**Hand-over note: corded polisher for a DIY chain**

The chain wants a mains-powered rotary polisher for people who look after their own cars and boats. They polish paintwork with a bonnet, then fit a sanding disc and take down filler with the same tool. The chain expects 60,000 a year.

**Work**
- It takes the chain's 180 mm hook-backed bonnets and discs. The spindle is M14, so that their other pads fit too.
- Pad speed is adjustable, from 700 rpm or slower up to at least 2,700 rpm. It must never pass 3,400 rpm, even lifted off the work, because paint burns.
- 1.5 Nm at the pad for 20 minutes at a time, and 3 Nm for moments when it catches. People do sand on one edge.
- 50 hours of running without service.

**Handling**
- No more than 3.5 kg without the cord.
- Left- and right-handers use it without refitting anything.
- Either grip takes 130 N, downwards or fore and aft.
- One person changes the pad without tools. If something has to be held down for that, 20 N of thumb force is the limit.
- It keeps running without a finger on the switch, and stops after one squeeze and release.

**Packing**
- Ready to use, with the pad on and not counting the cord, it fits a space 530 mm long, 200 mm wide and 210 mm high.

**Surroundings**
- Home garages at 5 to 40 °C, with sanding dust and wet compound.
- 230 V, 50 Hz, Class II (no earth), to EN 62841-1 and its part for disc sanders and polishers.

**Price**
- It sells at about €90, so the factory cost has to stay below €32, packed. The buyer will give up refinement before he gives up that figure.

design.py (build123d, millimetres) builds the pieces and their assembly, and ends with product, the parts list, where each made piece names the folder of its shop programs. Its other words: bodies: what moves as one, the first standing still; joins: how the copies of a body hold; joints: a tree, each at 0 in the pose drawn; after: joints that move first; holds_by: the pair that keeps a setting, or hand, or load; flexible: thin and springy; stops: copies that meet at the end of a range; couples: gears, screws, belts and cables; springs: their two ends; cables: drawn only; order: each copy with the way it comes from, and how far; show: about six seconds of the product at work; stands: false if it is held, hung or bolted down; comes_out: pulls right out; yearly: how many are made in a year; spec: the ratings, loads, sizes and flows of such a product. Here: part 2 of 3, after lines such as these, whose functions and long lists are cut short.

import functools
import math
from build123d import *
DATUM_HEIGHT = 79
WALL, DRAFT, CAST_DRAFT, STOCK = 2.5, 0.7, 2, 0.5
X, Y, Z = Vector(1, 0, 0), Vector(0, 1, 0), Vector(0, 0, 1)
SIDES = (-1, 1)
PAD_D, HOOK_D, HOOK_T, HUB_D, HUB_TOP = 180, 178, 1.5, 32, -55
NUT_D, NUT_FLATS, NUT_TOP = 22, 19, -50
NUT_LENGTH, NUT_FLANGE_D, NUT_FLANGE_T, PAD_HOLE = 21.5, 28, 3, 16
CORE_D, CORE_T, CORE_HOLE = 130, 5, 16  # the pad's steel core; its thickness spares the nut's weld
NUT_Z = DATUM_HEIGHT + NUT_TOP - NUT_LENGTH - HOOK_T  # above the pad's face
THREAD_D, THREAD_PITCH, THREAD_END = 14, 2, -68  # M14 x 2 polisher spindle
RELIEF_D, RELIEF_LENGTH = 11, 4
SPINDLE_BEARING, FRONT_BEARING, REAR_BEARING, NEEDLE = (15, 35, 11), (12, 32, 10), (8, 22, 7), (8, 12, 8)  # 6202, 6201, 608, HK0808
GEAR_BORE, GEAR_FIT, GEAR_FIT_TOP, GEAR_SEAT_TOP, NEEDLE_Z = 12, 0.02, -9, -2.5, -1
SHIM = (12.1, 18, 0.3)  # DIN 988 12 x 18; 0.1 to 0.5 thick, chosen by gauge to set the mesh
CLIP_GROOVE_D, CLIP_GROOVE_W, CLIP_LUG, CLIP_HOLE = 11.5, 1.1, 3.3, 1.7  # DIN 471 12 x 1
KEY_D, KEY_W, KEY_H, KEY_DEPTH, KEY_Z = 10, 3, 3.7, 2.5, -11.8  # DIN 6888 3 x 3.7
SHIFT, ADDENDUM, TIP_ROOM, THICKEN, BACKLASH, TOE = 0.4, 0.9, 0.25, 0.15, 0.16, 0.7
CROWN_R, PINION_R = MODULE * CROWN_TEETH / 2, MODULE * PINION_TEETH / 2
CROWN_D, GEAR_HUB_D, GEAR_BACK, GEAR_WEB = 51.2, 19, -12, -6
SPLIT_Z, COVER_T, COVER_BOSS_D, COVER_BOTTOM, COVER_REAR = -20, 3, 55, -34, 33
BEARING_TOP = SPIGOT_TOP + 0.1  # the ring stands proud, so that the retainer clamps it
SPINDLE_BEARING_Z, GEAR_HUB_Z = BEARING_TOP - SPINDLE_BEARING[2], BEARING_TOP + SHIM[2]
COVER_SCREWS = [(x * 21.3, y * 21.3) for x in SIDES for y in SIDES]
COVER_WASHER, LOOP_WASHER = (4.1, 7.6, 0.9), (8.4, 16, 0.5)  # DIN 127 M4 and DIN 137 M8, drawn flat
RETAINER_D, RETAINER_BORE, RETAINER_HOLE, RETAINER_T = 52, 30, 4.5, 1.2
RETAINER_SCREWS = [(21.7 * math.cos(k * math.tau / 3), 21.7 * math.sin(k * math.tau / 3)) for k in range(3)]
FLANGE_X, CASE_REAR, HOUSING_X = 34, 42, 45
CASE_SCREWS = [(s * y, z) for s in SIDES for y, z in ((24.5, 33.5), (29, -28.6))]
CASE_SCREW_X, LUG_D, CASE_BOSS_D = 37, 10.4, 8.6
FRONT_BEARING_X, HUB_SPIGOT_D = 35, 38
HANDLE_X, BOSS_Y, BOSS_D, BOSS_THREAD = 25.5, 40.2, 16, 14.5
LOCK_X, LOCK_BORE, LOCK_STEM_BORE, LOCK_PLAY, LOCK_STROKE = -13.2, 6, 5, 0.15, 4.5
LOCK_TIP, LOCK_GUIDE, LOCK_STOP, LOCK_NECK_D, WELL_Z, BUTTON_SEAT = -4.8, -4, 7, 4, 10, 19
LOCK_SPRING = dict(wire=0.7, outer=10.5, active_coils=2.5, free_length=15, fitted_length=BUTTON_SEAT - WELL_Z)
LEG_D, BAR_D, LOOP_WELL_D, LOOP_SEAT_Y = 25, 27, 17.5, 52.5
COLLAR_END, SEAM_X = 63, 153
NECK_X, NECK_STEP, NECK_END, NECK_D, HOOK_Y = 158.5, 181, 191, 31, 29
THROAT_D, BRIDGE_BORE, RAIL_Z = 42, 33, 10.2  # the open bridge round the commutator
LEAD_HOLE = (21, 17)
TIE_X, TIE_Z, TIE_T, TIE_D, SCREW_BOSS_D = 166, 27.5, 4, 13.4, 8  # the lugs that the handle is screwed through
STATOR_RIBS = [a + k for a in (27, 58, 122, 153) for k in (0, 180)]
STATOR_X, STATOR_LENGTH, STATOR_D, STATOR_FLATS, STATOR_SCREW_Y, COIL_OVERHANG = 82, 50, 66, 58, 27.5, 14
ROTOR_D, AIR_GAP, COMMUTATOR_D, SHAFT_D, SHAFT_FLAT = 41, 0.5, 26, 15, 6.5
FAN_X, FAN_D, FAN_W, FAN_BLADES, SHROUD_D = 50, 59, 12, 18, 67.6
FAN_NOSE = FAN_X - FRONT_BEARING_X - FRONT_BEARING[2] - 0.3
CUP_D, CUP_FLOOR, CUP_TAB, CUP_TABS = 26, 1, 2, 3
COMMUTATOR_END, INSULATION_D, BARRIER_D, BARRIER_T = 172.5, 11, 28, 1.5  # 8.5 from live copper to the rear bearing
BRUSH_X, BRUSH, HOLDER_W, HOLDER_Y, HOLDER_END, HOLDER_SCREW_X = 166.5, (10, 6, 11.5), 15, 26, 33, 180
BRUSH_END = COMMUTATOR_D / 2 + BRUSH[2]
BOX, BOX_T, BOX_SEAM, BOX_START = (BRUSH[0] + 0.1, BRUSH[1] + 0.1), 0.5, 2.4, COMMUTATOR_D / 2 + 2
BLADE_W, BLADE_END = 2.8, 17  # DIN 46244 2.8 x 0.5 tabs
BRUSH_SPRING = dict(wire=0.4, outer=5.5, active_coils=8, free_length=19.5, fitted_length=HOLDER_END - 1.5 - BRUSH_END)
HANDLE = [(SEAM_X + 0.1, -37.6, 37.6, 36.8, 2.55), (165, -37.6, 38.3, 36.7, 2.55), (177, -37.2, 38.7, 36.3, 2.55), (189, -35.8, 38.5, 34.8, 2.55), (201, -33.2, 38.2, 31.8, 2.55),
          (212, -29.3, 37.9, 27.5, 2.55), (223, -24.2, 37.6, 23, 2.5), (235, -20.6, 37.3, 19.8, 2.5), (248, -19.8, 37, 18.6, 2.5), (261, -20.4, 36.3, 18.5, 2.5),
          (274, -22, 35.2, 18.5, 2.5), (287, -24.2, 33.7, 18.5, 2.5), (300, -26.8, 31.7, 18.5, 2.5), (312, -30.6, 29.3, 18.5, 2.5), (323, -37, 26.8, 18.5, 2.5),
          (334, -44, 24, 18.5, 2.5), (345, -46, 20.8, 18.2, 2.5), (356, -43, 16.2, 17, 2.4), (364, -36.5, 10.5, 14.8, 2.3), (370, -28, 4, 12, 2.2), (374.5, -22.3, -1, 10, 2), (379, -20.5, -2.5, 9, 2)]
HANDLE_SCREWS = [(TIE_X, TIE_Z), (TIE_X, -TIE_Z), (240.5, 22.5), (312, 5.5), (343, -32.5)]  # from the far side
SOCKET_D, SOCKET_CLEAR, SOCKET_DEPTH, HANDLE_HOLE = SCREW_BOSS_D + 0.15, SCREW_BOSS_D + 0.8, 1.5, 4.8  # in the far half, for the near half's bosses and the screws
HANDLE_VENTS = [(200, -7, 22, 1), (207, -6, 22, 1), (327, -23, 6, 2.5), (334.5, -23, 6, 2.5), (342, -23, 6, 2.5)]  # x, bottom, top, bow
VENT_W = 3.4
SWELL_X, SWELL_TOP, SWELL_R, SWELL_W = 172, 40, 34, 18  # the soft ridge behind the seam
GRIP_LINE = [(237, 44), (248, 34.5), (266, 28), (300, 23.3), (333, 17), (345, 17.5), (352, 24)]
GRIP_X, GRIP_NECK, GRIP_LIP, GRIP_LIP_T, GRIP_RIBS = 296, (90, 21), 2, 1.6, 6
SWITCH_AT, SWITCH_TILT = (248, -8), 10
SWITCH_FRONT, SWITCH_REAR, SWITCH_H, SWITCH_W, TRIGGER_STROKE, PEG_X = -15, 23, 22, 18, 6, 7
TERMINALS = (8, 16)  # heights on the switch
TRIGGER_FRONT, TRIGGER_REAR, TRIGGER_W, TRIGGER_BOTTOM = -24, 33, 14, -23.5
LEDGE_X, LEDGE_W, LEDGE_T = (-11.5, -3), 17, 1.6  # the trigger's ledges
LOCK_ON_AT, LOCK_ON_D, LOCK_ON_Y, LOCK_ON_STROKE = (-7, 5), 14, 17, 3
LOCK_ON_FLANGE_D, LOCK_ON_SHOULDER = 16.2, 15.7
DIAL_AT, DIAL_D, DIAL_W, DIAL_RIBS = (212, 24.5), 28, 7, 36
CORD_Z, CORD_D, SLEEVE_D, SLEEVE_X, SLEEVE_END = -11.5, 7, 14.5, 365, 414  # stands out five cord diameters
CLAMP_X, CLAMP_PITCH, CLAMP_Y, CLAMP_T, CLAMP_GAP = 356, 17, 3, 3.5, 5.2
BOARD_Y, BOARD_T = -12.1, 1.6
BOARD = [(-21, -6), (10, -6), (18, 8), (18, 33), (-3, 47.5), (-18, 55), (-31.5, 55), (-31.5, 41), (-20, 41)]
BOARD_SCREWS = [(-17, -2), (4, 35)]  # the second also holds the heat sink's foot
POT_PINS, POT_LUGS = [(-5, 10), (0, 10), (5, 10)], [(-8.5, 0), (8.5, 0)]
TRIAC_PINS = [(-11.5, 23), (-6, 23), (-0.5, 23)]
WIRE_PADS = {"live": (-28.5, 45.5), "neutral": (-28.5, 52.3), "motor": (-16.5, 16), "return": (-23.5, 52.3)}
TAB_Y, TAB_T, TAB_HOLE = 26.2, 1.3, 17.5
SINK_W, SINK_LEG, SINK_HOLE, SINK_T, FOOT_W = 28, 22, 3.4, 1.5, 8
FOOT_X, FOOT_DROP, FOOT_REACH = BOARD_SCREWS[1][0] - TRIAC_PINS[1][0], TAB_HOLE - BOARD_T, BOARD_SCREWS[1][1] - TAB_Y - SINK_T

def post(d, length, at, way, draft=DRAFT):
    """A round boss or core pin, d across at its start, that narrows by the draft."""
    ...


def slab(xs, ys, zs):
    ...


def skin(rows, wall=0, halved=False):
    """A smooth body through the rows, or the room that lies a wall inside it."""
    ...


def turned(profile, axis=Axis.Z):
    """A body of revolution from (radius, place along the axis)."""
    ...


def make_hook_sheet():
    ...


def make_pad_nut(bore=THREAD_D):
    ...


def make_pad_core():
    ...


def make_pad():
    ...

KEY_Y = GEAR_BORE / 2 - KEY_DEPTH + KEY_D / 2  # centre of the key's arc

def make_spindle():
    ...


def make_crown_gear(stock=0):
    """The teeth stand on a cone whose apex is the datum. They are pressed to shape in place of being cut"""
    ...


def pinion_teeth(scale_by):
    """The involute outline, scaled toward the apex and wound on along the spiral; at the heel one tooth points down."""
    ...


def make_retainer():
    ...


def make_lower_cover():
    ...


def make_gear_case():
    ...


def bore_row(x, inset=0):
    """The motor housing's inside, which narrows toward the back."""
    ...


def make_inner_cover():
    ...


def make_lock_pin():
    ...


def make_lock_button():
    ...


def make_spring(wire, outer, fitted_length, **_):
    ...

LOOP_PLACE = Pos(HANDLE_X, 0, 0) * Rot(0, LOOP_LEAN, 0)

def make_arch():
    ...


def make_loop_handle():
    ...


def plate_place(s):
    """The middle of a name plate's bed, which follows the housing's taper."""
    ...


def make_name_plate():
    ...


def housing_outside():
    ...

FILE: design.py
@functools.cache
def housing_room():
    seat, floor, cup_end, ring = STATOR_X + STATOR_LENGTH, NECK_X - WALL, NECK_STEP + REAR_BEARING[2] + CUP_FLOOR, BRUSH_X + HOLDER_W / 2
    guide, shoulder = STATOR_D / 2 + 0.02, STATOR_D / 2 - 3
    with BuildPart() as throat:  # opens the bridge above and below, so that the fan draws its air over the commutator
        with BuildSketch(Plane.YZ.offset(floor)):
            RegularPolygon(THROAT_D / 2, 8, major_radius=False, rotation=22.5)
        extrude(amount=ring - floor, taper=1)
        with BuildSketch(Plane.XZ):
            Polygon((floor, RAIL_Z - 0.3), (ring, RAIL_Z - 0.1), (ring, 0.1 - RAIL_Z), (floor, 0.3 - RAIL_Z), align=None)
        extrude(amount=THROAT_D, both=True, mode=Mode.SUBTRACT)
    with BuildPart() as room:
        add(skin([(HOUSING_X - 1, -35.5, 35.5, 34.8, (2.5, 3.6)), (COLLAR_END - 3.5, -35.3, 35.3, 34.6, (2.5, 3.6))]))
        add(skin([bore_row(HOUSING_X - 1), bore_row(SEAM_X - WALL)]))
        add([post(CASE_BOSS_D, SEAM_X - HOUSING_X, (HOUSING_X - 1, y, z), X, -0.5) for y, z in CASE_SCREWS], mode=Mode.SUBTRACT)
        add(skin([(SEAM_X - 4, -32.4, 32.4, HOOK_Y - WALL + 0.1, 3.2), (floor, -32.3, 32.3, HOOK_Y - WALL, 3.2)]))
        for rows in (((STATOR_X - 6, guide + 1.5, 0.55), (STATOR_X, guide, 0.6), (seat, guide, 1.05)), ((seat, shoulder, 1.05), (floor, shoulder - 0.3, 1.3))):
            rib = Solid.make_loft([Wire.make_polygon([(x, r, -w), (x, 40, -w), (x, 40, w), (x, r, w)]) for x, r, w in rows], True)
            add([Rot(angle, 0, 0) * rib for angle in STATOR_RIBS], mode=Mode.SUBTRACT)  # they centre the whole stack, and then step in to seat it
        for s in SIDES:
            add(post(9.6, floor - seat, (seat, s * STATOR_SCREW_Y, 0), X, -DRAFT), mode=Mode.SUBTRACT)
            with BuildSketch(Plane.YZ.offset(seat)):
                with Locations((s * (STATOR_SCREW_Y + 6), 0)):
                    Rectangle(6, 3)
            extrude(amount=floor - seat, taper=-DRAFT, mode=Mode.SUBTRACT)
            add(post(4, 18, (seat, s * STATOR_SCREW_Y, 0), X, 0.5))
        add([post(3.5, 16.5, (HOUSING_X - 1, y, z), X, 0.5) for y, z in CASE_SCREWS])
        add(turned([(0, floor), (BRIDGE_BORE / 2 + 0.2, floor), (BRIDGE_BORE / 2, ring + 1.5), (CUP_D / 2 + 0.2, NECK_STEP - 1.5), (CUP_D / 2 + 0.05, NECK_STEP), (CUP_D / 2 - 0.05, cup_end), (0, cup_end)], Axis.X))
        add(throat.part)
        add([post(5, WALL, (floor, s * LEAD_HOLE[0], t * LEAD_HOLE[1]), X, 1) for s in SIDES for t in SIDES])
    return room.part


def make_motor_housing():
    with BuildPart() as housing:
        add(housing_outside())
        add(housing_room(), mode=Mode.SUBTRACT)
    return housing.part


def make_stator():
    bore = ROTOR_D / 2 + AIR_GAP
    with BuildPart() as stator:
        with BuildSketch(Plane.YZ):
            Circle(STATOR_D / 2)
            Rectangle(STATOR_D, STATOR_FLATS, mode=Mode.INTERSECT)
            Circle(bore, mode=Mode.SUBTRACT)
            RectangleRounded(47, 24, 4, mode=Mode.SUBTRACT)
            with Locations((-STATOR_SCREW_Y, 0), (STATOR_SCREW_Y, 0)):
                Circle(2.6, mode=Mode.SUBTRACT)
        extrude(amount=STATOR_LENGTH)
        with BuildSketch(Plane.YZ.offset(-COIL_OVERHANG)):  # field coils
            with PolarLocations(0, 2):
                SlotArc(Edge.make_circle(bore + 4, start_angle=42, end_angle=138), 7)
        extrude(amount=STATOR_LENGTH + 2 * COIL_OVERHANG)
    return stator.part


def make_armature():
    shoulder, core_end, heel = FRONT_BEARING_X + FRONT_BEARING[2], STATOR_X + STATOR_LENGTH, CROWN_R + 0.6
    steps = [(FRONT_BEARING[0] - 0.03, FRONT_BEARING_X - CLIP_GROOVE_W), (CLIP_GROOVE_D, FRONT_BEARING_X), (FRONT_BEARING[0] + 0.005, shoulder), (SHAFT_D, FAN_X + FAN_W), (18, STATOR_X - 14), (36, STATOR_X),
             (ROTOR_D, core_end), (36, core_end + 16), (22, BRUSH_X - 10), (COMMUTATOR_D, COMMUTATOR_END), (INSULATION_D, NECK_STEP), (REAR_BEARING[0] + 0.005, NECK_STEP + REAR_BEARING[2])]  # journals k5
    with BuildPart() as armature:
        add(Solid.make_loft([pinion_teeth(TOE + (heel / CROWN_R - TOE) * k / 6) for k in range(7)]))
        add(turned([(0, heel), (5.5, heel), (steps[0][0] / 2, heel + 2), (0, heel + 2)], Axis.X))
        for start, (d, end) in zip([heel + 2] + [end for _, end in steps], steps):
            add(post(d, end - start, (start, 0, 0), X, 0))
        add(slab((shoulder, FAN_X + FAN_W), (-8, 8), (SHAFT_FLAT, 8)), mode=Mode.SUBTRACT)
    return armature.part


def make_insulating_washer():
    """A flash barrier between commutator and rear bearing, which also slings off the carbon dust. Its hub is pressed on the shaft's insulation."""
    r, length = INSULATION_D / 2 - 0.04, NECK_STEP - COMMUTATOR_END - 0.4
    with BuildPart() as washer:
        with BuildSketch(Plane.XZ):
            Polygon((r + 0.3, 0), (BARRIER_D / 2, 0), (BARRIER_D / 2 - 0.05, BARRIER_T), (r + 2.2, BARRIER_T), (r + 1.8, BARRIER_T + 0.4), (r + 1.6, length), (r, length), (r, length - 4), align=None)
        revolve(axis=Axis.Z)
    return washer.part


def make_fan():
    with BuildPart() as fan:
        Cylinder(FAN_D / 2 - 4.5, 1.8, align=(Align.CENTER, Align.CENTER, Align.MIN))
        add(post(SHAFT_D + 6, FAN_W, (0, 0, 0), Z))
        with BuildSketch():
            with PolarLocations(SHAFT_D / 2 + 2, FAN_BLADES):  # the blades are rooted in the hub
                Rectangle((FAN_D - SHAFT_D) / 2 - 2, 1.6, align=(Align.MIN, Align.CENTER))
        extrude(amount=FAN_W - 1, taper=DRAFT)
        with BuildSketch():
            Circle(SHAFT_D / 2 - 0.04)
            with Locations((0, SHAFT_FLAT)):
                Rectangle(SHAFT_D, 2, align=(Align.CENTER, Align.MIN), mode=Mode.SUBTRACT)
        extrude(amount=FAN_W, mode=Mode.SUBTRACT)
        add(post(SHAFT_D + 3.2, FAN_NOSE, (0, 0, 0), -Z))  # the front bearing's inner ring keeps the fan from creeping forward
        add(post(SHAFT_D + 0.5, FAN_NOSE + FAN_W - 5, (0, 0, -FAN_NOSE), Z), mode=Mode.SUBTRACT)  # relief; only the last 5 mm grip
    return fan.part


SHROUD_X = HOUSING_X + WALL + 0.4  # room for the scatter of the stator's stack
SHROUD_FLOOR = FAN_X + FAN_W + 1 - SHROUD_X


def make_shroud():
    r, floor, length = SHROUD_D / 2, SHROUD_FLOOR, STATOR_X - SHROUD_X
    with BuildPart() as shroud:
        with BuildSketch(Plane.XZ):
            Polygon((r - 1.6, 0), (r, 0), (r - 0.25, floor + 1.6), (22, floor + 1.6), (22, floor), (r - 1.85, floor), align=None)
        revolve(axis=Axis.Z)
        _, _, top, half, _ = bore_row(SHROUD_X, 0.2)
        with BuildSketch():  # four ribs centre it in the housing
            Rectangle(2 * half, 2)
            Rectangle(2, 2 * top)
            Circle(r - 1, mode=Mode.SUBTRACT)
        extrude(amount=floor, taper=DRAFT)
        with BuildSketch(Plane.XY.offset(floor + 1.6)):  # legs that stand on the stator, each side of its screws
            for start in (11, 145, 191, 325):
                SlotArc(Edge.make_circle(r - 2.6, start_angle=start, end_angle=start + 24), 2)
        extrude(amount=length - floor - 1.6, taper=DRAFT)
    return shroud.part


def make_bearing_cup():
    _, d, w = REAR_BEARING
    with BuildPart() as cup:
        with BuildSketch(Plane.XZ):
            Polygon((d / 2 - 0.3, 1), (d / 2 + 0.4, 0), (CUP_D / 2 + 0.09, 0), (CUP_D / 2, w + CUP_FLOOR - 0.6), (CUP_D / 2 - 0.6, w + CUP_FLOOR), (d / 2 - 0.3, w + CUP_FLOOR), align=None)
        revolve(axis=Axis.Z)
        with BuildSketch(Plane.XY.offset(w)):  # soft tabs keep the cup on the rear bearing, and let that float with the scatter of the housing's length
            with PolarLocations(d / 2 - 0.5, CUP_TABS):
                Rectangle(CUP_TAB, CUP_TAB)
        extrude(amount=CUP_FLOOR)
    return cup.part


def make_brush_holder():
    """Along z from the motor's axis. Two legs hold the brass box by its narrow sides, and leave its wide ones in the draught."""
    ear, between = HOLDER_SCREW_X - BRUSH_X, BOX[0] - 2 * BOX_T
    with BuildPart() as holder:
        with BuildSketch(Plane.XY.offset(HOLDER_Y)):
            Rectangle(HOLDER_W, HOLDER_W)
            Rectangle(between, HOLDER_W, mode=Mode.SUBTRACT)
        extrude(amount=BOX_START + 4 - HOLDER_Y, taper=DRAFT)
        with BuildSketch(Plane.XY.offset(HOLDER_Y)):
            RectangleRounded(BOX[0] + 2 * BOX_T - 0.06, BOX[1] + 2 * BOX_T - 0.06, 2 * BOX_T)
        extrude(amount=-HOLDER_Y, mode=Mode.SUBTRACT)
        with BuildSketch(Plane.XY.offset(HOLDER_Y)):
            RectangleRounded(HOLDER_W, 2 * RAIL_Z, 2)
            with Locations((ear / 2, 0)):
                SlotCenterToCenter(ear, 8)
            with Locations((ear, 0)):
                Circle(1.6, mode=Mode.SUBTRACT)
            with Locations((0, RAIL_Z)):  # way out for the brush's lead
                SlotOverall(2 * RAIL_Z - 10, BOX_SEAM, 90, mode=Mode.SUBTRACT)
        extrude(amount=2, taper=1)
        add(slab((-between / 2, between / 2), (0, RAIL_Z), (HOLDER_Y, HOLDER_Y + BOX_T)), mode=Mode.SUBTRACT)  # clamps the box's tabs on the housing
        add(post(9.6, HOLDER_END - HOLDER_Y - 2, (0, 0, HOLDER_Y + 2), Z, 2))
        add(post(BRUSH_SPRING["outer"] + 0.7, HOLDER_END - HOLDER_Y - 1.5, (0, 0, HOLDER_Y), Z, 1), mode=Mode.SUBTRACT)
    return holder.part


def make_brush_box():
    """Folded from strip. The brush's lead runs in the open seam for the whole of its wear, and plugs on one tab; the field coil's lead plugs on the other."""
    wall, top = BOX[1] / 2, HOLDER_Y - BOX_T
    with BuildPart() as box:
        with BuildSketch(Plane.XY.offset(BOX_START)):
            RectangleRounded(BOX[0] + 2 * BOX_T, BOX[1] + 2 * BOX_T, 2 * BOX_T)
            RectangleRounded(*BOX, BOX_T, mode=Mode.SUBTRACT)
            with Locations((0, wall)):
                Rectangle(BOX_SEAM, 4 * BOX_T, mode=Mode.SUBTRACT)
        extrude(amount=top - BOX_START)
        for s in SIDES:
            with BuildSketch(Plane.YZ.offset(s * (BOX_SEAM + BLADE_W) / 2)):
                with Locations((wall + 2 * BOX_T, top)):
                    Circle(2 * BOX_T)
                    Circle(BOX_T, mode=Mode.SUBTRACT)
                    Rectangle(2 * BOX_T, 2 * BOX_T, align=(Align.MAX, Align.MIN), mode=Mode.INTERSECT)
                with Locations((wall + 2 * BOX_T, HOLDER_Y)):
                    Rectangle(BLADE_END - wall - 2 * BOX_T, BOX_T, align=Align.MIN)
            extrude(amount=BLADE_W / 2, both=True)
    return box.part


def make_brush():
    with BuildPart() as brush:
        with BuildSketch(Plane.XY.offset(BRUSH_END)):
            RectangleRounded(BRUSH[0], BRUSH[1], BOX_T)
        extrude(amount=-BRUSH[2] - 1)
        Cylinder(COMMUTATOR_D / 2, 20, rotation=(0, 90, 0), mode=Mode.SUBTRACT)
    return brush.part


# ---------- Rear handle ----------
SWITCH_PLACE = Pos(SWITCH_AT[0], 0, SWITCH_AT[1]) * Rot(0, SWITCH_TILT, 0)
LOCK_ON_PLACE = SWITCH_PLACE * Pos(LOCK_ON_AT[0], 0, LOCK_ON_AT[1]) * Rot(90, 0, 0)
DIAL_PLACE = Location(Plane((DIAL_AT[0], 0, DIAL_AT[1]), x_dir=X, z_dir=Y))
BOARD_PLACE = DIAL_PLACE * Pos(0, 0, BOARD_Y)
CLAMP_SCREWS = [(CLAMP_X, CORD_Z + s * CLAMP_PITCH / 2) for s in SIDES]
NEAR = slab((100, 420), (-60, 0), (-80, 80))


def grip_bed(lower=0, draft=-0.02):
    """All that lies above the deck under the grip."""
    with BuildPart() as bed:
        with BuildSketch(Plane.XZ.offset(-2)):
            with BuildLine():
                line = [(x + lower * (2 * k / (len(GRIP_LINE) - 1) - 1) ** 5, z - lower) for k, (x, z) in enumerate(GRIP_LINE)]
                Spline(line)
                Polyline(line[-1], (line[-1][0], 50), (line[0][0], 50), line[0])
            make_face()
        extrude(amount=34, dir=(0, -1, draft))
    return bed.part


def grip_neck(grow=0, taper=0):
    """The outline in which the grip passes down through the deck."""
    with BuildPart() as neck:
        with BuildSketch(Plane.XY.offset(10)):
            with Locations((GRIP_X, 0)):
                SlotOverall(*(size + 2 * grow for size in GRIP_NECK))
        extrude(amount=30, taper=taper)
    return neck.part


def dial_scoop(lower=0):
    return post(120 + 2 * lower, 24, (DIAL_AT[0], 2, DIAL_AT[1] + DIAL_D / 2 + 57.7), -Y, -1)


def vents():
    with BuildPart() as slots:
        with BuildSketch(Plane.XZ.offset(9)):
            for x, bottom, top, bow in HANDLE_VENTS:
                SlotArc(Edge.make_three_point_arc((x, bottom), (x + bow, (bottom + top) / 2), (x, top)), VENT_W - 0.4)
        extrude(amount=28, taper=-1)
    return slots.part

@functools.cache
def handle_outside(near):
    """A half's outer body, drawn on the near side, less what the cavity's steel forms."""
    with BuildPart() as swell:
        with BuildSketch(Plane.XZ):
            with BuildLine():
                crown = ThreePointArc((-SWELL_W / 2, SWELL_R - 3.5), (0, SWELL_R), (SWELL_W / 2, SWELL_R - 3.5))
                Line(crown @ 1, crown @ 0)
            make_face()
        revolve(axis=Axis.X, revolution_arc=50)
    with BuildPart() as body:
        add(skin(HANDLE, halved=True))
        add(Pos(SWELL_X, 1, SWELL_TOP - SWELL_R) * swell.part)
        add([grip_bed(), dial_scoop(), vents()], mode=Mode.SUBTRACT)
        if near:
            add(LOCK_ON_PLACE * turned([(0, 9), (11.6, 9), (11, 17), (LOCK_ON_D / 2 + 2.2, 20), (LOCK_ON_D / 2 + 1.2, 20.7), (0, 20.7)]))
            add(LOCK_ON_PLACE * post(LOCK_ON_D + 0.3, 9, (0, 0, LOCK_ON_SHOULDER - 0.1), Z, -1), mode=Mode.SUBTRACT)
        else:
            for x, z in HANDLE_SCREWS:
                add([post(8.6, 35, (x, -4, z), -Y, -DRAFT), post(HANDLE_HOLE, 4, (x, -0.5, z), -Y, 0)], mode=Mode.SUBTRACT)
    return body.part


def fitted_ribs(sketch_at, rectangles, start):
    """Ribs that run out to the wall from a plane near the parting."""
    with BuildPart() as ribs:
        for x, z, width, height in rectangles:
            with BuildSketch(Plane(sketch_at * Plane.XZ.offset(start).location)):
                with Locations((x, z)):
                    Rectangle(width, height)
            extrude(amount=38, taper=-DRAFT)
    return ribs.part


def boss_sockets():
    """The first locates the far half; the last, a slot that points at the first, keeps it from turning; those between clear their bosses."""
    first, *between, last = HANDLE_SCREWS
    with BuildPart() as sockets:
        with BuildSketch(Plane.XZ):
            with Locations(first):
                Circle(SOCKET_D / 2)
            with Locations(between):
                Circle(SOCKET_CLEAR / 2)
            with Locations(last):
                SlotOverall(SOCKET_CLEAR, SOCKET_D, math.degrees(math.atan2(last[1] - first[1], last[0] - first[0])))
        extrude(amount=SOCKET_DEPTH)
    return sockets.part


@functools.cache
def handle_room(near):
    """What the core forms: the inside, less bosses, ribs and the deck under the grip."""
    middle, length = (SWITCH_FRONT + SWITCH_REAR) / 2, SWITCH_REAR - SWITCH_FRONT
    with BuildPart() as room:
        add(skin([(SEAM_X - 1, *HANDLE[0][1:]), *HANDLE[1:-1]], WALL, halved=True))
        add([grip_bed(WALL), dial_scoop(WALL), slab((SEAM_X - 2, SEAM_X + 2.9), (-40, -HOOK_Y - 0.15), (-30, 30))], mode=Mode.SUBTRACT)
        floor = WALL + GRIP_LIP_T + 0.6  # a second deck shuts off the grip's lip from the live parts
        add(grip_bed(floor + 1.6) - grip_bed(floor, 0.02), mode=Mode.SUBTRACT)
        add(grip_neck(0.1) & grip_bed(WALL + 0.5) & skin(HANDLE, halved=True))
        add(fitted_ribs(SWITCH_PLACE, [(SWITCH_FRONT + 1.5, SWITCH_H / 2 + 1, 1.6, SWITCH_H + 7), (SWITCH_REAR - 4, SWITCH_H / 2, 1.6, SWITCH_H + 5), (middle, SWITCH_H - 5, length + 5, 1.6),
                                       (sum(LEDGE_X) / 2, -TRIGGER_STROKE - 6, 1.6, 12)], 5), mode=Mode.SUBTRACT)
        add(fitted_ribs(Pos(), [(SLEEVE_X - 1, CORD_Z, 1.6, 60), (SLEEVE_X + 4, CORD_Z, 1.6, 60)], 0), mode=Mode.SUBTRACT)
        add(NEAR.mirror(Plane.XZ))
        for x, z in HANDLE_SCREWS:  # the near half's bosses enter the far half's
            add(post(SCREW_BOSS_D, 40, (x, SOCKET_DEPTH, z), -Y, -DRAFT) if near else post(12.6, 40, (x, 0, z), -Y, -DRAFT), mode=Mode.SUBTRACT)
        if near:  # gussets that bear on the motor housing's lugs
            add(fitted_ribs(Pos(), [(x, z, TIE_D, 1.6) for x, z in HANDLE_SCREWS[:2]], TIE_T - 0.04), mode=Mode.SUBTRACT)
        add([post(3.5, handle_wall_at(x, z) + SOCKET_DEPTH, (x, SOCKET_DEPTH, z), -Y, 0.5) for x, z in HANDLE_SCREWS] if near else boss_sockets())
        if near:
            add(fitted_ribs(Pos(), [(CLAMP_X, CORD_Z, 2, CLAMP_PITCH)], CLAMP_GAP - CLAMP_Y), mode=Mode.SUBTRACT)
            add(LOCK_ON_PLACE * post(LOCK_ON_FLANGE_D + 1, LOCK_ON_SHOULDER - 1, (0, 0, 1), Z))
            for x, y, z, d in [(x, CLAMP_Y, z, 3.5) for x, z in CLAMP_SCREWS] + [(DIAL_AT[0] + a, BOARD_Y, DIAL_AT[1] - b, 2.9) for a, b in BOARD_SCREWS]:
                add(post(2 * d, 30, (x, y, z), -Y, -DRAFT), mode=Mode.SUBTRACT)
                add(post(0.84 * d, handle_wall_at(x, z) + y, (x, y, z), -Y, 0.5))
        add(SWITCH_PLACE * slab((SWITCH_FRONT - 0.15, SWITCH_REAR + 0.15), (-SWITCH_W / 2 - 0.1, 1), (-0.15, SWITCH_H + 0.15)))
        add(SWITCH_PLACE * slab((LEDGE_X[0] - 0.4, LEDGE_X[1] + 0.4), (-LEDGE_W / 2 - 0.4, 1), (-TRIGGER_STROKE - LEDGE_T - 0.4, 0)))
        add(SWITCH_PLACE * slab((TRIGGER_FRONT - 0.4, TRIGGER_REAR + 0.4), (-TRIGGER_W / 2 - 0.4, 1), (-26, 0.4)))
        add(DIAL_PLACE * post(DIAL_D + 1.2, DIAL_W / 2 + 1.6, (0, 0, 1), -Z))
        add(post(SLEEVE_D, 22, (SLEEVE_X - 4, 0, CORD_Z), X, 0))
    return room.part


def handle_wall_at(x, z):
    """How far the inside of the wall lies from the parting."""
    hits = handle_inside().find_intersection_points(Axis((x, -1, z), -Y))
    return -min(point.Y for point, _ in hits) - 0.5


handle_inside = functools.cache(lambda: skin(HANDLE[:-1], WALL, halved=True))


def make_handle_half(near):
    with BuildPart() as half:
        add(handle_outside(near))
        add(handle_room(near), mode=Mode.SUBTRACT)
        if not near:
            mirror(about=Plane.XZ, mode=Mode.REPLACE)
    return half.part


def make_left_handle():
    return make_handle_half(True)


def make_right_handle():
    return make_handle_half(False)


def make_grip():
    """A ribbed soft cap; the lip all round its neck is trapped under the deck of the handle's halves."""
    with BuildPart() as hollow:
        add(skin(HANDLE, 2, halved=True))
        add(grip_neck(-1.7, 1), mode=Mode.INTERSECT)
        with BuildSketch(Plane.XY.offset(10)):
            with Locations((GRIP_X, 0)):
                with GridLocations(GRIP_NECK[0] / (GRIP_RIBS + 1), 0, GRIP_RIBS, 1):
                    Rectangle(1.4, 60)
        extrude(amount=30, taper=-DRAFT, mode=Mode.SUBTRACT)
    with BuildPart() as grip:
        add(skin(HANDLE, -0.5, halved=True))
        add(grip_bed(), mode=Mode.INTERSECT)
        add((grip_neck() & skin(HANDLE, 1, halved=True)).fuse(grip_neck(GRIP_LIP) - grip_bed(WALL + 0.05)) & grip_bed(WALL + GRIP_LIP_T))
        add(hollow.part, mode=Mode.SUBTRACT)
        add(NEAR, mode=Mode.INTERSECT)
        mirror(about=Plane.XZ)
    return grip.part


def make_switch():
    with BuildPart() as switch:
        add(slab((SWITCH_FRONT, SWITCH_REAR), (-SWITCH_W / 2, SWITCH_W / 2), (0, SWITCH_H)))
        add([slab((SWITCH_FRONT - 4, SWITCH_REAR + 4), (-2.4, 2.4), (z - 0.4, z + 0.4)) for z in TERMINALS])  # terminals
        add(post(9, LOCK_ON_Y - LOCK_ON_STROKE, (LOCK_ON_AT[0], 0, LOCK_ON_AT[1]), -Y, 0))
        add([slab((-11.1, 11.1), (-4.1, 4.1), (-1, 12)), slab((-12.6, 12.6), (-4.1, 4.1), (10, 12.5 + TRIGGER_STROKE))], mode=Mode.SUBTRACT)
        add([post(4.1, 15, (LOCK_ON_AT[0], 0, LOCK_ON_AT[1]), -Y, 0), post(6.2, LOCK_ON_STROKE + 1.5, (LOCK_ON_AT[0], -8, LOCK_ON_AT[1]), -Y, 0)], mode=Mode.SUBTRACT)
    return switch.part


def make_switch_plunger():
    with BuildPart() as plunger:
        add([slab((-11, 11), (-4, 4), (-TRIGGER_STROKE, 10)), slab((-12.5, 12.5), (-4, 4), (10, 12))])
        add([post(6, 5, (s * PEG_X, 0, -TRIGGER_STROKE), -Z, 0) for s in SIDES])
        add(post(4.4, 4, (LOCK_ON_AT[0], -4, LOCK_ON_AT[1] - TRIGGER_STROKE), Y, 0), mode=Mode.SUBTRACT)  # the lock-on pin's notch
    return plunger.part


def make_switch_pin():
    with BuildPart() as pin:
        add([post(4, LOCK_ON_Y + 0.7, (0, 0, 4.3), Z, 0), post(6, 1, (0, 0, 11.5), Z, 0)])
    return pin.part


def make_trigger():
    top, depth = -TRIGGER_STROKE, -TRIGGER_STROKE - TRIGGER_BOTTOM

    def blade(inset):
        outlines = [Pos((TRIGGER_FRONT + rear) / 2 + shift, 0, z) * Wire.make_rect(rear - TRIGGER_FRONT - 2 * inset - 2 * shift, width - 2 * inset)
                    for z, rear, width, shift in ((top, TRIGGER_REAR, TRIGGER_W, 0), (top - depth + inset, TRIGGER_REAR - 3, TRIGGER_W - 0.6, 0.2))]
        with BuildPart() as solid:
            add(Solid.make_loft(outlines, True))
            fillet(solid.edges().filter_by(Axis.Y).group_by(Axis.Z)[0], 7 - inset)
            fillet(solid.edges().filter_by(lambda e: e.center().Z < top - 0.1 and abs(e.center().Y) > 1), 3.5 - inset)
        return solid.part

    with BuildPart() as trigger:
        add(blade(0))
        add(slab(LEDGE_X, (-LEDGE_W / 2, LEDGE_W / 2), (top - LEDGE_T, top)))  # they keep it in the handle
        add(blade(1.8), mode=Mode.SUBTRACT)
        for s in SIDES:  # sockets for the plunger's pegs
            with BuildSketch(Plane.XY.offset(top)):
                with Locations((s * PEG_X, 0)):
                    Rectangle(8.6, TRIGGER_W)
            add(extrude(amount=-depth, taper=-0.6, mode=Mode.PRIVATE) & blade(0.9))
            add(post(5.99, depth - 1.8, (s * PEG_X, 0, top), -Z, 0.55), mode=Mode.SUBTRACT)
    return trigger.part


def make_lock_on_button():
    r, y, flange_r, flange_y = LOCK_ON_D / 2, LOCK_ON_Y, LOCK_ON_FLANGE_D / 2, LOCK_ON_SHOULDER - 0.4
    with BuildPart() as button:
        with BuildSketch(Plane.XZ):
            with BuildLine():
                Polyline((0, y + 7.5), (0, y + 5), (1.96, y + 5), (1.96, y), (3.5, y), (3.6, y + 4.8), (r - 1.7, y + 4), (r - 1.55, flange_y - 1.4),
                         (flange_r, flange_y - 1.4), (flange_r - 0.05, flange_y), (r - 0.1, flange_y), (r - 0.2, y + 5))
                Spline((r - 0.2, y + 5), (r - 2, y + 6.6), (0, y + 7.5), tangents=[(-0.2, 1), (-1, 0)])
            make_face()
        revolve(axis=Axis.Z)
    return button.part


def make_dial():
    r, w = DIAL_D / 2, DIAL_W / 2
    with BuildPart() as dial:
        with BuildSketch(Plane.XY.offset(-w)):
            Circle(r)
            with PolarLocations(r + 0.3, DIAL_RIBS):
                Circle(0.75, mode=Mode.SUBTRACT)
            with PolarLocations(r + 0.2, 6, 140, 300):  # a tick for each of the six speeds
                Circle(1.1, mode=Mode.SUBTRACT)
        extrude(amount=DIAL_W, taper=DRAFT)
        add(turned([(4.9, -w), (r - 2.2, -w), (r - 2.4, w - 1.8), (5, w - 1.8)]), mode=Mode.SUBTRACT)
        add(post(5.92, DIAL_W - 1.5, (0, 0, -w), Z, 0) - slab((-3, 3), (1.5, 4), (-w, w)), mode=Mode.SUBTRACT)  # 6 mm D shaft
    return dial.part


def make_cord_sleeve():
    r, length = SLEEVE_D / 2, SLEEVE_END - SLEEVE_X
    with BuildPart() as sleeve:
        with BuildSketch(Plane.XZ):
            Polygon((CORD_D / 2, -2.5), (r - 0.2, -2.5), (r, 0.1), (r + 1.5, 0.1), (r + 1.5, 2.9), (r, 2.9), (r - 0.1, 15), (r - 1.7, length - 0.6), (r - 2.3, length), (CORD_D / 2, length), align=None)
        revolve(axis=Axis.Z)
    return sleeve.part


def make_cord_clamp():
    with BuildPart() as clamp:
        with BuildSketch():
            SlotCenterToCenter(CLAMP_PITCH, 8)
            with GridLocations(CLAMP_PITCH, 0, 2, 1):
                Circle(1.9, mode=Mode.SUBTRACT)
        extrude(amount=CLAMP_T, taper=1)
    return clamp.part


# ---------- Speed controller ----------
def board_outline():
    with BuildSketch() as outline:
        Polygon(*BOARD, align=None)
        fillet(outline.vertices().sort_by_distance((*BOARD[-1], 0))[0], 1)
    return outline.sketch


def make_board():
    with BuildPart() as board:
        with BuildSketch():
            add(board_outline())
            for places, d in ((BOARD_SCREWS, 3.2), (POT_PINS + TRIAC_PINS, 1.1), (POT_LUGS, 2)):
                with Locations(places):
                    Circle(d / 2, mode=Mode.SUBTRACT)
        extrude(amount=BOARD_T)
    return board.part


def make_potentiometer():
    with BuildPart() as pot:
        add([post(14, 6, (0, 0, BOARD_T), Z, 0), slab((-6.5, 6.5), (0, 11.5), (BOARD_T, BOARD_T + 2))])
        add([post(1, 3, (x, y, -1), Z, 0) for x, y in POT_PINS])
        add(slab((POT_LUGS[0][0] - 1, POT_LUGS[1][0] + 1), (-2, 2), (BOARD_T, BOARD_T + 1)))  # its bracket's two lugs take the thumb's push
        add([post(1.9, 3, (x, y, -1), Z, 0) for x, y in POT_LUGS])
        add(turned([(0, 3), (4.1, 3), (4.1, 5), (3.05, 5), (3.05, 9), (0, 9)]), mode=Mode.SUBTRACT)
        add(slab((-1, 1), (2, 4.5), (3, 4)))  # end stop
    return pot.part


def make_potentiometer_shaft():
    end = DIAL_W / 2 - 1.5 - BOARD_Y
    with BuildPart() as shaft:
        add(turned([(0, 3.05), (1.5, 3.05), (1.5, 4.05), (4, 4.05), (4, 4.95), (3, 4.95), (3, end), (0, end)]))
        add(slab((-1, 1), (-3.8, 0), (3.05, 4.05)))  # meets the end stop
        add(slab((-3, 3), (1.5, 4), (-BOARD_Y - DIAL_W / 2, 20)), mode=Mode.SUBTRACT)
    return shaft.part


def make_triac():
    x, y = TRIAC_PINS[1]
    with BuildPart() as triac:  # TO-220; its legs are formed from 2.54 out to 5.5 for creepage
        add([slab((x - 5.1, x + 5.1), (TAB_Y - 4.5, TAB_Y), (5, 14)), slab((x - 5.1, x + 5.1), (TAB_Y - TAB_T, TAB_Y), (14, TAB_HOLE + 3))])
        with BuildSketch(Plane.XZ.offset(-y)):
            for k, (pin, _) in enumerate(TRIAC_PINS):
                root = x + (k - 1) * 2.54
                Polygon((pin - 0.4, -1), (pin + 0.4, -1), (pin + 0.4, 2.2), (root + 0.4, 4.4), (root + 0.4, 5), (root - 0.4, 5), (root - 0.4, 4.4), (pin - 0.4, 2.2), align=None)
        extrude(amount=0.3, both=True)
        add(post(3.75, 5, (x, TAB_Y, TAB_HOLE), -Y, 0), mode=Mode.SUBTRACT)
    return triac.part


def make_heat_sink():
    """An angle with equal legs; the upright one stands in the draught from the front vents, on a foot that is screwed down with the board."""
    half = SINK_LEG / 2
    with BuildPart() as sink:
        with BuildSketch(Plane.YZ) as angle:
            Polygon((-half, 0), (half, 0), (half, SINK_LEG), (half - SINK_T, SINK_LEG), (half - SINK_T, SINK_T), (-half, SINK_T), align=None)
            fillet(angle.vertices().sort_by_distance((half, 0, 0))[0], 2 * SINK_T)
            fillet(angle.vertices().sort_by_distance((half - SINK_T, SINK_T, 0))[0], SINK_T)
        extrude(amount=SINK_W / 2, both=True)
        Hole(SINK_HOLE / 2)
        with BuildSketch(Plane.YZ.offset(FOOT_X)) as foot:
            sole, toe = -FOOT_DROP, -FOOT_REACH - FOOT_W / 2
            Polygon((-half, 0), (-half, SINK_T), (sole, SINK_T), (sole, toe), (sole + SINK_T, toe), (sole + SINK_T, 0), align=None)
            fillet(foot.vertices().sort_by_distance((sole, SINK_T, 0))[0], 2 * SINK_T)
            fillet(foot.vertices().sort_by_distance((sole + SINK_T, 0, 0))[0], SINK_T)
        extrude(amount=FOOT_W / 2, both=True)
        add(post(SINK_HOLE, SINK_T, (FOOT_X, sole, -FOOT_REACH), Y, 0), mode=Mode.SUBTRACT)
    return sink.part


# ---------- Standard parts ----------
def make_ring(bore, outside, width):
    with BuildPart() as ring:
        with BuildSketch():
            Circle(outside / 2)
            Circle(bore / 2, mode=Mode.SUBTRACT)
        extrude(amount=width)
    return ring.part


def make_bearing(bore, outside, width):
    between = bore + 0.32 * (outside - bore)
    return make_ring(bore, between, width), make_ring(between + 0.6, outside, width)


def make_key():
    with BuildPart() as key:
        Cylinder(KEY_D / 2, KEY_W, rotation=(0, 90, 0))
        split(bisect_by=Plane.XZ.offset(KEY_D / 2 - KEY_H))
    return key.part


def make_circlip():
    with BuildPart() as clip:
        with BuildSketch():
            with Locations((0.3, 0)):
                Circle(7.2)
            with PolarLocations((CLIP_GROOVE_D + CLIP_LUG) / 2, 2, 160, 40, endpoint=True):  # lugs for the pliers
                Circle(CLIP_LUG / 2)
                Circle(CLIP_HOLE / 2, mode=Mode.SUBTRACT)
            Circle(CLIP_GROOVE_D / 2, mode=Mode.SUBTRACT)
            with Locations((-7, 0)):
                Rectangle(6, 2, mode=Mode.SUBTRACT)
        extrude(amount=1)
    return clip.part


def make_pan_screw(d, length, head, height, point=0):
    with BuildPart() as screw:
        with BuildSketch(Plane.XZ):
            Polygon((0, -length), (0.1 * d if point else 0.4 * d, -length), (d / 2, (point or 0.12 * d) - length), (d / 2, 0), (head / 2, 0), (head / 2, 0.55 * height), (0.32 * head, height), (0, height), align=None)
        revolve(axis=Axis.Z)
        with BuildSketch(Plane.XY.offset(height)):
            Rectangle(d, 0.22 * d)
            Rectangle(0.22 * d, d)
        extrude(amount=-0.55 * height, mode=Mode.SUBTRACT)
    return screw.part


def make_tapping_screw(d, length):
    return make_pan_screw(d, length, 1.9 * d, 0.83 * d, 0.8 * d)


def make_socket_screw():
    with BuildPart() as screw:  # M8 x 25
        add(turned([(0, -25), (3.4, -25), (4, -24.4), (4, 0), (6.5, 0), (6.5, 7.2), (5.8, 8), (0, 8)]))
        with BuildSketch(Plane.XY.offset(8)):
            RegularPolygon(3, 6, major_radius=False)
        extrude(amount=-4.4, mode=Mode.SUBTRACT)
    return screw.part


def make_nut():
    with BuildPart() as nut:  # M3 lock nut
        with BuildSketch():
            RegularPolygon(2.75, 6, major_radius=False)
            Circle(1.5, mode=Mode.SUBTRACT)
        extrude(amount=2.4)
        add(turned([(1.5, 2.4), (2.6, 2.4), (2.2, 4), (1.5, 4)]))
    return nut.part


if __name__ == "__main__":
    datum = Pos(0, 0, DATUM_HEIGHT)
    facing = lambda at, way: datum * Location(Plane(at, x_dir=Y if abs(way.X) else X, z_dir=way))
    board = datum * BOARD_PLACE
    tab = board * Pos(TRIAC_PINS[1][0], TAB_Y, TAB_HOLE) * Rot(-90, 0, 0)
    brushes = [facing((BRUSH_X, 0, 0), s * Y) for s in SIDES]
    spindle_rings, front_rings, rear_rings = (make_bearing(*size) for size in (SPINDLE_BEARING, FRONT_BEARING, REAR_BEARING))
    name_plate, circlip, holder, box, brush, brush_spring = make_name_plate(), make_circlip(), make_brush_holder(), make_brush_box(), make_brush(), make_spring(**BRUSH_SPRING)
    assembly = Compound(children=[
        datum * make_gear_case(),  # Gear case-1
        datum * make_lower_cover(),  # Lower cover-1
        datum * make_inner_cover(),  # Inner cover-1
        datum * Pos(0, 0, BEARING_TOP) * make_retainer(),  # Retainer-1
        datum * make_spindle(),  # Spindle-1
        datum * make_crown_gear(),  # Crown gear-1
        datum * Pos(0, KEY_Y, KEY_Z) * make_key(),  # Key-1
        datum * Pos(0, 0, BEARING_TOP) * make_ring(*SHIM),  # Shim-1
        datum * Pos(0, 0, GEAR_WEB) * circlip,  # Circlip-1
        facing((FRONT_BEARING_X, 0, 0), -X) * circlip,  # Circlip-2
        datum * Pos(0, 0, SPINDLE_BEARING_Z) * spindle_rings[0],  # Spindle bearing inner-1

        datum * Pos(0, 0, SPINDLE_BEARING_Z) * spindle_rings[1],  # Spindle bearing outer-1

        datum * Pos(0, 0, NEEDLE_Z) * make_ring(*NEEDLE),  # Needle bearing-1
        datum * Pos(LOCK_X, 0, 0) * make_lock_pin(),  # Lock pin-1
        datum * Pos(LOCK_X, 0, WELL_Z) * make_spring(**LOCK_SPRING),  # Lock spring-1
        datum * make_lock_button(),  # Lock button-1
        Pos(0, 0, HOOK_T) * make_pad(),  # Pad-1
        Pos(0, 0, HOOK_T + NUT_Z) * make_pad_nut(),  # Pad nut-1
        Pos(0, 0, HOOK_T + NUT_Z - CORE_T) * make_pad_core(),  # Pad core-1
        Pos() * make_hook_sheet(),  # Hook sheet-1
        datum * make_arch(),  # Arch-1
        datum * LOOP_PLACE * make_loop_handle(),  # Loop handle-1
        datum * make_motor_housing(),  # Motor housing-1
        *[datum * plate_place(s) * name_plate for s in SIDES],  # Name plate
        datum * Pos(STATOR_X, 0, 0) * make_stator(),  # Stator-1
        datum * make_armature(),  # Armature-1
        facing((COMMUTATOR_END, 0, 0), X) * make_insulating_washer(),  # Insulating washer-1
        facing((FAN_X, 0, 0), X) * make_fan(),  # Fan-1
        facing((SHROUD_X, 0, 0), X) * make_shroud(),  # Shroud-1
        facing((FRONT_BEARING_X, 0, 0), X) * front_rings[0],  # Front bearing inner-1
        facing((FRONT_BEARING_X, 0, 0), X) * front_rings[1],  # Front bearing outer-1
        facing((NECK_STEP, 0, 0), X) * rear_rings[0],  # Rear bearing inner-1
        facing((NECK_STEP, 0, 0), X) * rear_rings[1],  # Rear bearing outer-1
        facing((NECK_STEP, 0, 0), X) * make_bearing_cup(),  # Bearing cup-1
        *[place * holder for place in brushes],  # Brush holder
        *[place * box for place in brushes],  # Brush box
        *[place * brush for place in brushes],  # Brush
        *[place * Pos(0, 0, BRUSH_END) * brush_spring for place in brushes],  # Brush spring
        datum * make_left_handle(),  # Left handle-1
        datum * make_right_handle(),  # Right handle-1
        datum * make_grip(),  # Grip-1
        datum * SWITCH_PLACE * make_switch(),  # Switch-1
        datum * SWITCH_PLACE * make_switch_plunger(),  # Switch plunger-1
        datum * LOCK_ON_PLACE * make_switch_pin(),  # Switch pin-1
        datum * SWITCH_PLACE * make_trigger(),  # Trigger-1
        datum * LOCK_ON_PLACE * make_lock_on_button(),  # Lock-on button-1
        board * make_board(),  # Board-1
        board * make_potentiometer(),  # Potentiometer-1
        board * make_potentiometer_shaft(),  # Potentiometer shaft-1
        board * make_triac(),  # Triac-1
        tab * Pos(0, 0, SINK_T) * Rot(180, 0, 0) * make_heat_sink(),  # Heat sink-1
        datum * DIAL_PLACE * make_dial(),  # Dial-1
        facing((SLEEVE_X, 0, CORD_Z), X) * make_cord_sleeve(),  # Cord sleeve-1
        facing((CLAMP_X, CLAMP_Y, CORD_Z), Y) * Rot(0, 0, 90) * make_cord_clamp(),  # Cord clamp-1
        *[facing((HANDLE_X, s * LOOP_SEAT_Y, 0), s * Y) * make_ring(*LOOP_WASHER) for s in SIDES],  # Loop washer
        *[facing((HANDLE_X, s * (LOOP_SEAT_Y + LOOP_WASHER[2]), 0), s * Y) * make_socket_screw() for s in SIDES],  # Loop screw
        *[facing((x, y, SPLIT_Z - COVER_T), -Z) * make_ring(*COVER_WASHER) for x, y in COVER_SCREWS],  # Cover washer
        *[facing((x, y, SPLIT_Z - COVER_T - COVER_WASHER[2]), -Z) * make_pan_screw(4, 12, 8, 3.1) for x, y in COVER_SCREWS],  # Cover screw
        *[facing((x, y, BEARING_TOP + RETAINER_T), Z) * make_pan_screw(4, 8, 8, 3.1) for x, y in RETAINER_SCREWS],  # Retainer screw
        *[facing((CASE_SCREW_X, y, z), -X) * make_tapping_screw(4.2, 22) for y, z in CASE_SCREWS],  # Case screw
        *[facing((STATOR_X, s * STATOR_SCREW_Y, 0), -X) * make_tapping_screw(4.8, 65) for s in SIDES],  # Stator screw
        *[facing((HOLDER_SCREW_X, s * (HOLDER_Y + 2), 0), s * Y) * make_tapping_screw(2.9, 9.5) for s in SIDES],  # Holder screw
        *[facing((x, 4, z), Y) * make_tapping_screw(4.2, 16) for x, z in HANDLE_SCREWS],  # Handle screw
        *[facing((x, CLAMP_Y + CLAMP_T, z), Y) * make_tapping_screw(3.5, 13) for x, z in CLAMP_SCREWS],  # Clamp screw
        *[board * Pos(x, y, BOARD_T + foot) * make_tapping_screw(2.9, 9.5) for (x, y), foot in zip(BOARD_SCREWS, (0, SINK_T))],  # Board screw
        tab * Pos(0, 0, -TAB_T) * Rot(180, 0, 0) * make_pan_screw(3, 8, 5.6, 2.4),  # Triac screw-1
        tab * Pos(0, 0, SINK_T) * make_nut(),  # Triac nut-1
    ])


def place(x, y, z):
    """A point given from the datum, in the product's frame."""
    return [x, y, z + DATUM_HEIGHT]


def on(frame, *point):
    return place(*(frame * Pos(*point)).position)


def made(name, material, finish, **more):
    return {name: {"folder": name.lower().replace(" ", "_").replace("-", "_"), "material": material, "finish": finish, **more}}


def copies(name, count):
    return [f"{name}-{k + 1}" for k in range(count)]


def put(names, way, travel):
    return {"put": [f"{name}-1" if name[0] != "@" and not name[-1].isdigit() else name for name in ([names] if isinstance(names, str) else names)], "from": list(way), "travel": travel}


def lead(colour, *points, d=2):
    """A wire through the points, each passed in the direction from the one before to the one after."""
    ways = [Vector(b) - Vector(a) for a, b in zip(points[:1] + points, points[1:] + points[-1:])]
    return {"d": d, "finish": f"{colour} plastic", "through": [["frame", at, list(way.normalized())] for at, way in zip(points, ways)]}


GREY, BLACK, RED, ALLOY = "#7d7f82 plastic", "#2b2b2d plastic", "#d5322b plastic", "aluminium"
NYLON, NYLON_V0, CASE_STEEL = "PA6-GF30", "PA6-GF30 V0", "case-hardening steel 16MnCr5"
SWITCH = "two-pole trigger switch with return spring and lock-on 250 V 8 A"
POT = "linear potentiometer 100k with six detents, solder lugs, 6 mm plastic D shaft"
PULL = SWITCH_PLACE.z_axis.direction
COIL_END, BLADE_X = STATOR_X + STATOR_LENGTH + COIL_OVERHANG, (BOX_SEAM + BLADE_W) / 2
pad = lambda name: on(BOARD_PLACE, *WIRE_PADS[name], BOARD_T)
terminal = lambda x, z: on(SWITCH_PLACE, x, 0, z)
to_coil = lambda s, t: [place(x, s * LEAD_HOLE[0], t * LEAD_HOLE[1]) for x in (NECK_X + 1.5, SEAM_X)] + [place(COIL_END, s * 18.5, t * LEAD_HOLE[1])]

product = {
    "name": "Rotary polisher",
    "yearly": 60000,
    "stands": False,  # held in both hands
    "pieces": {
        **made("Gear case", "aluminium A380", ALLOY), **made("Lower cover", "aluminium A380", ALLOY), **made("Inner cover", "aluminium A380", ALLOY),
        **made("Retainer", "galvanised steel DX51D", "zinc steel"),
        **made("Spindle", CASE_STEEL, "blackened steel", threads=[{"male": True, "d": THREAD_D, "pitch": THREAD_PITCH, "from": [0, 0, THREAD_END], "to": [0, 0, NUT_TOP - RELIEF_LENGTH]}]),
        **made("Crown gear", "sintered steel", "steel"),
        **made("Lock pin", CASE_STEEL, "steel"), **made("Lock spring", "spring steel", "steel"), **made("Lock button", "PA6", RED),
        **made("Pad", "rubber NBR", "#3a3a3c rubber"), **made("Pad core", "mild steel S235", "zinc steel"), **made("Hook sheet", "fabric", "black fabric"),
        **made("Pad nut", "cold-heading steel C10C", "zinc steel", threads=[{"male": False, "d": THREAD_D, "pitch": THREAD_PITCH, "from": [0, 0, 0], "to": [0, 0, NUT_LENGTH]}]),
        **made("Arch", NYLON, BLACK), **made("Loop handle", NYLON, BLACK),
        **made("Motor housing", NYLON_V0, GREY), **made("Name plate", "PC", BLACK),
        **made("Fan", NYLON, BLACK), **made("Shroud", NYLON_V0, BLACK), **made("Bearing cup", "rubber NBR", "black rubber"),
        **made("Brush holder", "PBT-GF30 V0", BLACK), **made("Brush box", "brass C260", "brass"), **made("Brush spring", "stainless steel 304", "steel"),
        **made("Insulating washer", "PBT-GF30 V0", "white plastic"),
        **made("Left handle", NYLON_V0, GREY), **made("Right handle", NYLON_V0, GREY), **made("Grip", "TPE", "#232324 rubber"),
        **made("Trigger", NYLON_V0, RED), **made("Lock-on button", "PA6 V0", RED), **made("Dial", "PA6 V0", RED),
        **made("Cord sleeve", "rubber CR", "black rubber"), **made("Cord clamp", NYLON_V0, BLACK),
        **made("Board", "FR4", "green"), **made("Heat sink", "aluminium 1050-H14", ALLOY),
        "Stator": {"bought": "wound stator for universal motor 230 V 1100 W", "material": "steel", "finish": "steel", "grams": 560},
        "Armature": {"bought": "armature with commutator, insulated shaft and case-hardened spiral pinion for universal motor 230 V 1100 W 19700 rpm", "material": "steel", "finish": "steel", "grams": 720},
        "Brush": {"bought": "carbon brush 6 x 10 x 12 with lead and 2.8 mm receptacle", "material": "carbon", "finish": "dark grey paint", "grams": 2},
        **{name: {"bought": SWITCH, "material": "PA6", "finish": BLACK, "grams": grams} for name, grams in (("Switch", 25), ("Switch plunger", 4), ("Switch pin", 1))},
        **{name: {"bought": POT, "material": "PA6", "finish": BLACK, "grams": grams} for name, grams in (("Potentiometer", 4), ("Potentiometer shaft", 1))},
        "Triac": {"bought": "snubberless triac T1620T-6I, insulated TO-220", "material": "epoxy", "finish": BLACK, "grams": 2},
        **{f"{name} bearing {ring}": {"bought": f"sealed ball bearing {number}", "material": "bearing steel 100Cr6", "finish": "steel", "grams": grams * share}
           for name, number, grams in (("Spindle", "6202-2RS C3", 45), ("Front", "6201-2RSL C3", 37), ("Rear", "608-2RSL", 12)) for ring, share in (("inner", 0.3), ("outer", 0.7))},
        "Needle bearing": {"bought": "needle bearing HK0808", "material": "steel", "finish": "steel", "grams": 3},
        "Key": {"bought": "Woodruff key DIN 6888 3 x 3.7", "material": "steel", "finish": "steel", "grams": 0.6},
        "Shim": {"bought": "shim DIN 988 12 x 18 x 0.3", "material": "steel", "finish": "steel", "grams": 0.3},
        "Circlip": {"bought": "circlip DIN 471 12 x 1", "material": "spring steel", "finish": "blackened steel", "grams": 0.5, "flexible": True},
        "Loop screw": {"bought": "ISO4762 M8x25", "finish": "zinc steel"},  # bought with a patch of thread lock
        "Loop washer": {"bought": "DIN137 M8", "finish": "zinc steel"},
        "Cover screw": {"bought": "ISO7045 M4x12", "finish": "blackened steel"},
        "Cover washer": {"bought": "spring lock washer DIN 127 M4", "material": "spring steel", "finish": "blackened steel", "grams": 0.2},
        "Retainer screw": {"bought": "ISO7045 M4x8"},  # bought with a patch of thread lock
        "Case screw": {"bought": "TAPPING 4.2x22", "finish": "blackened steel"}, "Stator screw": {"bought": "TAPPING 4.8x65"}, "Holder screw": {"bought": "TAPPING 2.9x9.5"},
        "Handle screw": {"bought": "TAPPING 4.2x16", "finish": "blackened steel"}, "Clamp screw": {"bought": "TAPPING 3.5x13"}, "Board screw": {"bought": "TAPPING 2.9x9.5"},
        "Triac screw": {"bought": "ISO7045 M3x8"}, "Triac nut": {"bought": "ISO10511 M3"},
    },
    "bodies": {
        "frame": ["Gear case-1"],
        "rotor": ["Armature-1", "Circlip-2", "Insulating washer-1", "Fan-1", "Front bearing inner-1", "Rear bearing inner-1"],
        "spindle": ["Spindle-1", "Crown gear-1", "Key-1", "Shim-1", "Circlip-1", "Spindle bearing inner-1"],
        "pad": ["Pad nut-1", "Pad core-1", "Pad-1", "Hook sheet-1"],
        "lock": ["Lock pin-1", "Lock button-1"],
        "trigger": ["Switch plunger-1", "Trigger-1"],
        "lock-on": ["Switch pin-1", "Lock-on button-1"],
        "dial": ["Potentiometer shaft-1", "Dial-1"],
    },
    "joins": [
        ["Pad nut-1", "Pad core-1", "weld"],  # projection welded
        ["Pad-1", "Pad nut-1", "overmould"], ["Pad-1", "Pad core-1", "overmould"], ["Hook sheet-1", "Pad-1", "glue"], *[[plate, "Motor housing-1", "glue"] for plate in copies("Name plate", 2)],
        ["Spindle bearing inner-1", "Spindle-1", "press"], ["Spindle bearing outer-1", "Lower cover-1", "press"], ["Needle bearing-1", "Gear case-1", "press"], ["Circlip-1", "Spindle-1", "snap"],
        ["Front bearing inner-1", "Armature-1", "press"], ["Front bearing outer-1", "Inner cover-1", "press"], ["Rear bearing inner-1", "Armature-1", "press"],
        ["Rear bearing outer-1", "Bearing cup-1", "press"], ["Bearing cup-1", "Motor housing-1", "press"], ["Insulating washer-1", "Armature-1", "press"], ["Fan-1", "Armature-1", "press"],
        ["Crown gear-1", "Spindle-1", "press"], ["Circlip-2", "Armature-1", "snap"], *[[f"Brush box-{k}", f"Brush holder-{k}", "press"] for k in (1, 2)],
        ["Lock button-1", "Lock pin-1", "press"], ["Trigger-1", "Switch plunger-1", "press"], ["Lock-on button-1", "Switch pin-1", "press"], ["Dial-1", "Potentiometer shaft-1", "press"],
        ["Potentiometer-1", "Board-1", "solder"], ["Triac-1", "Board-1", "solder"],
    ],
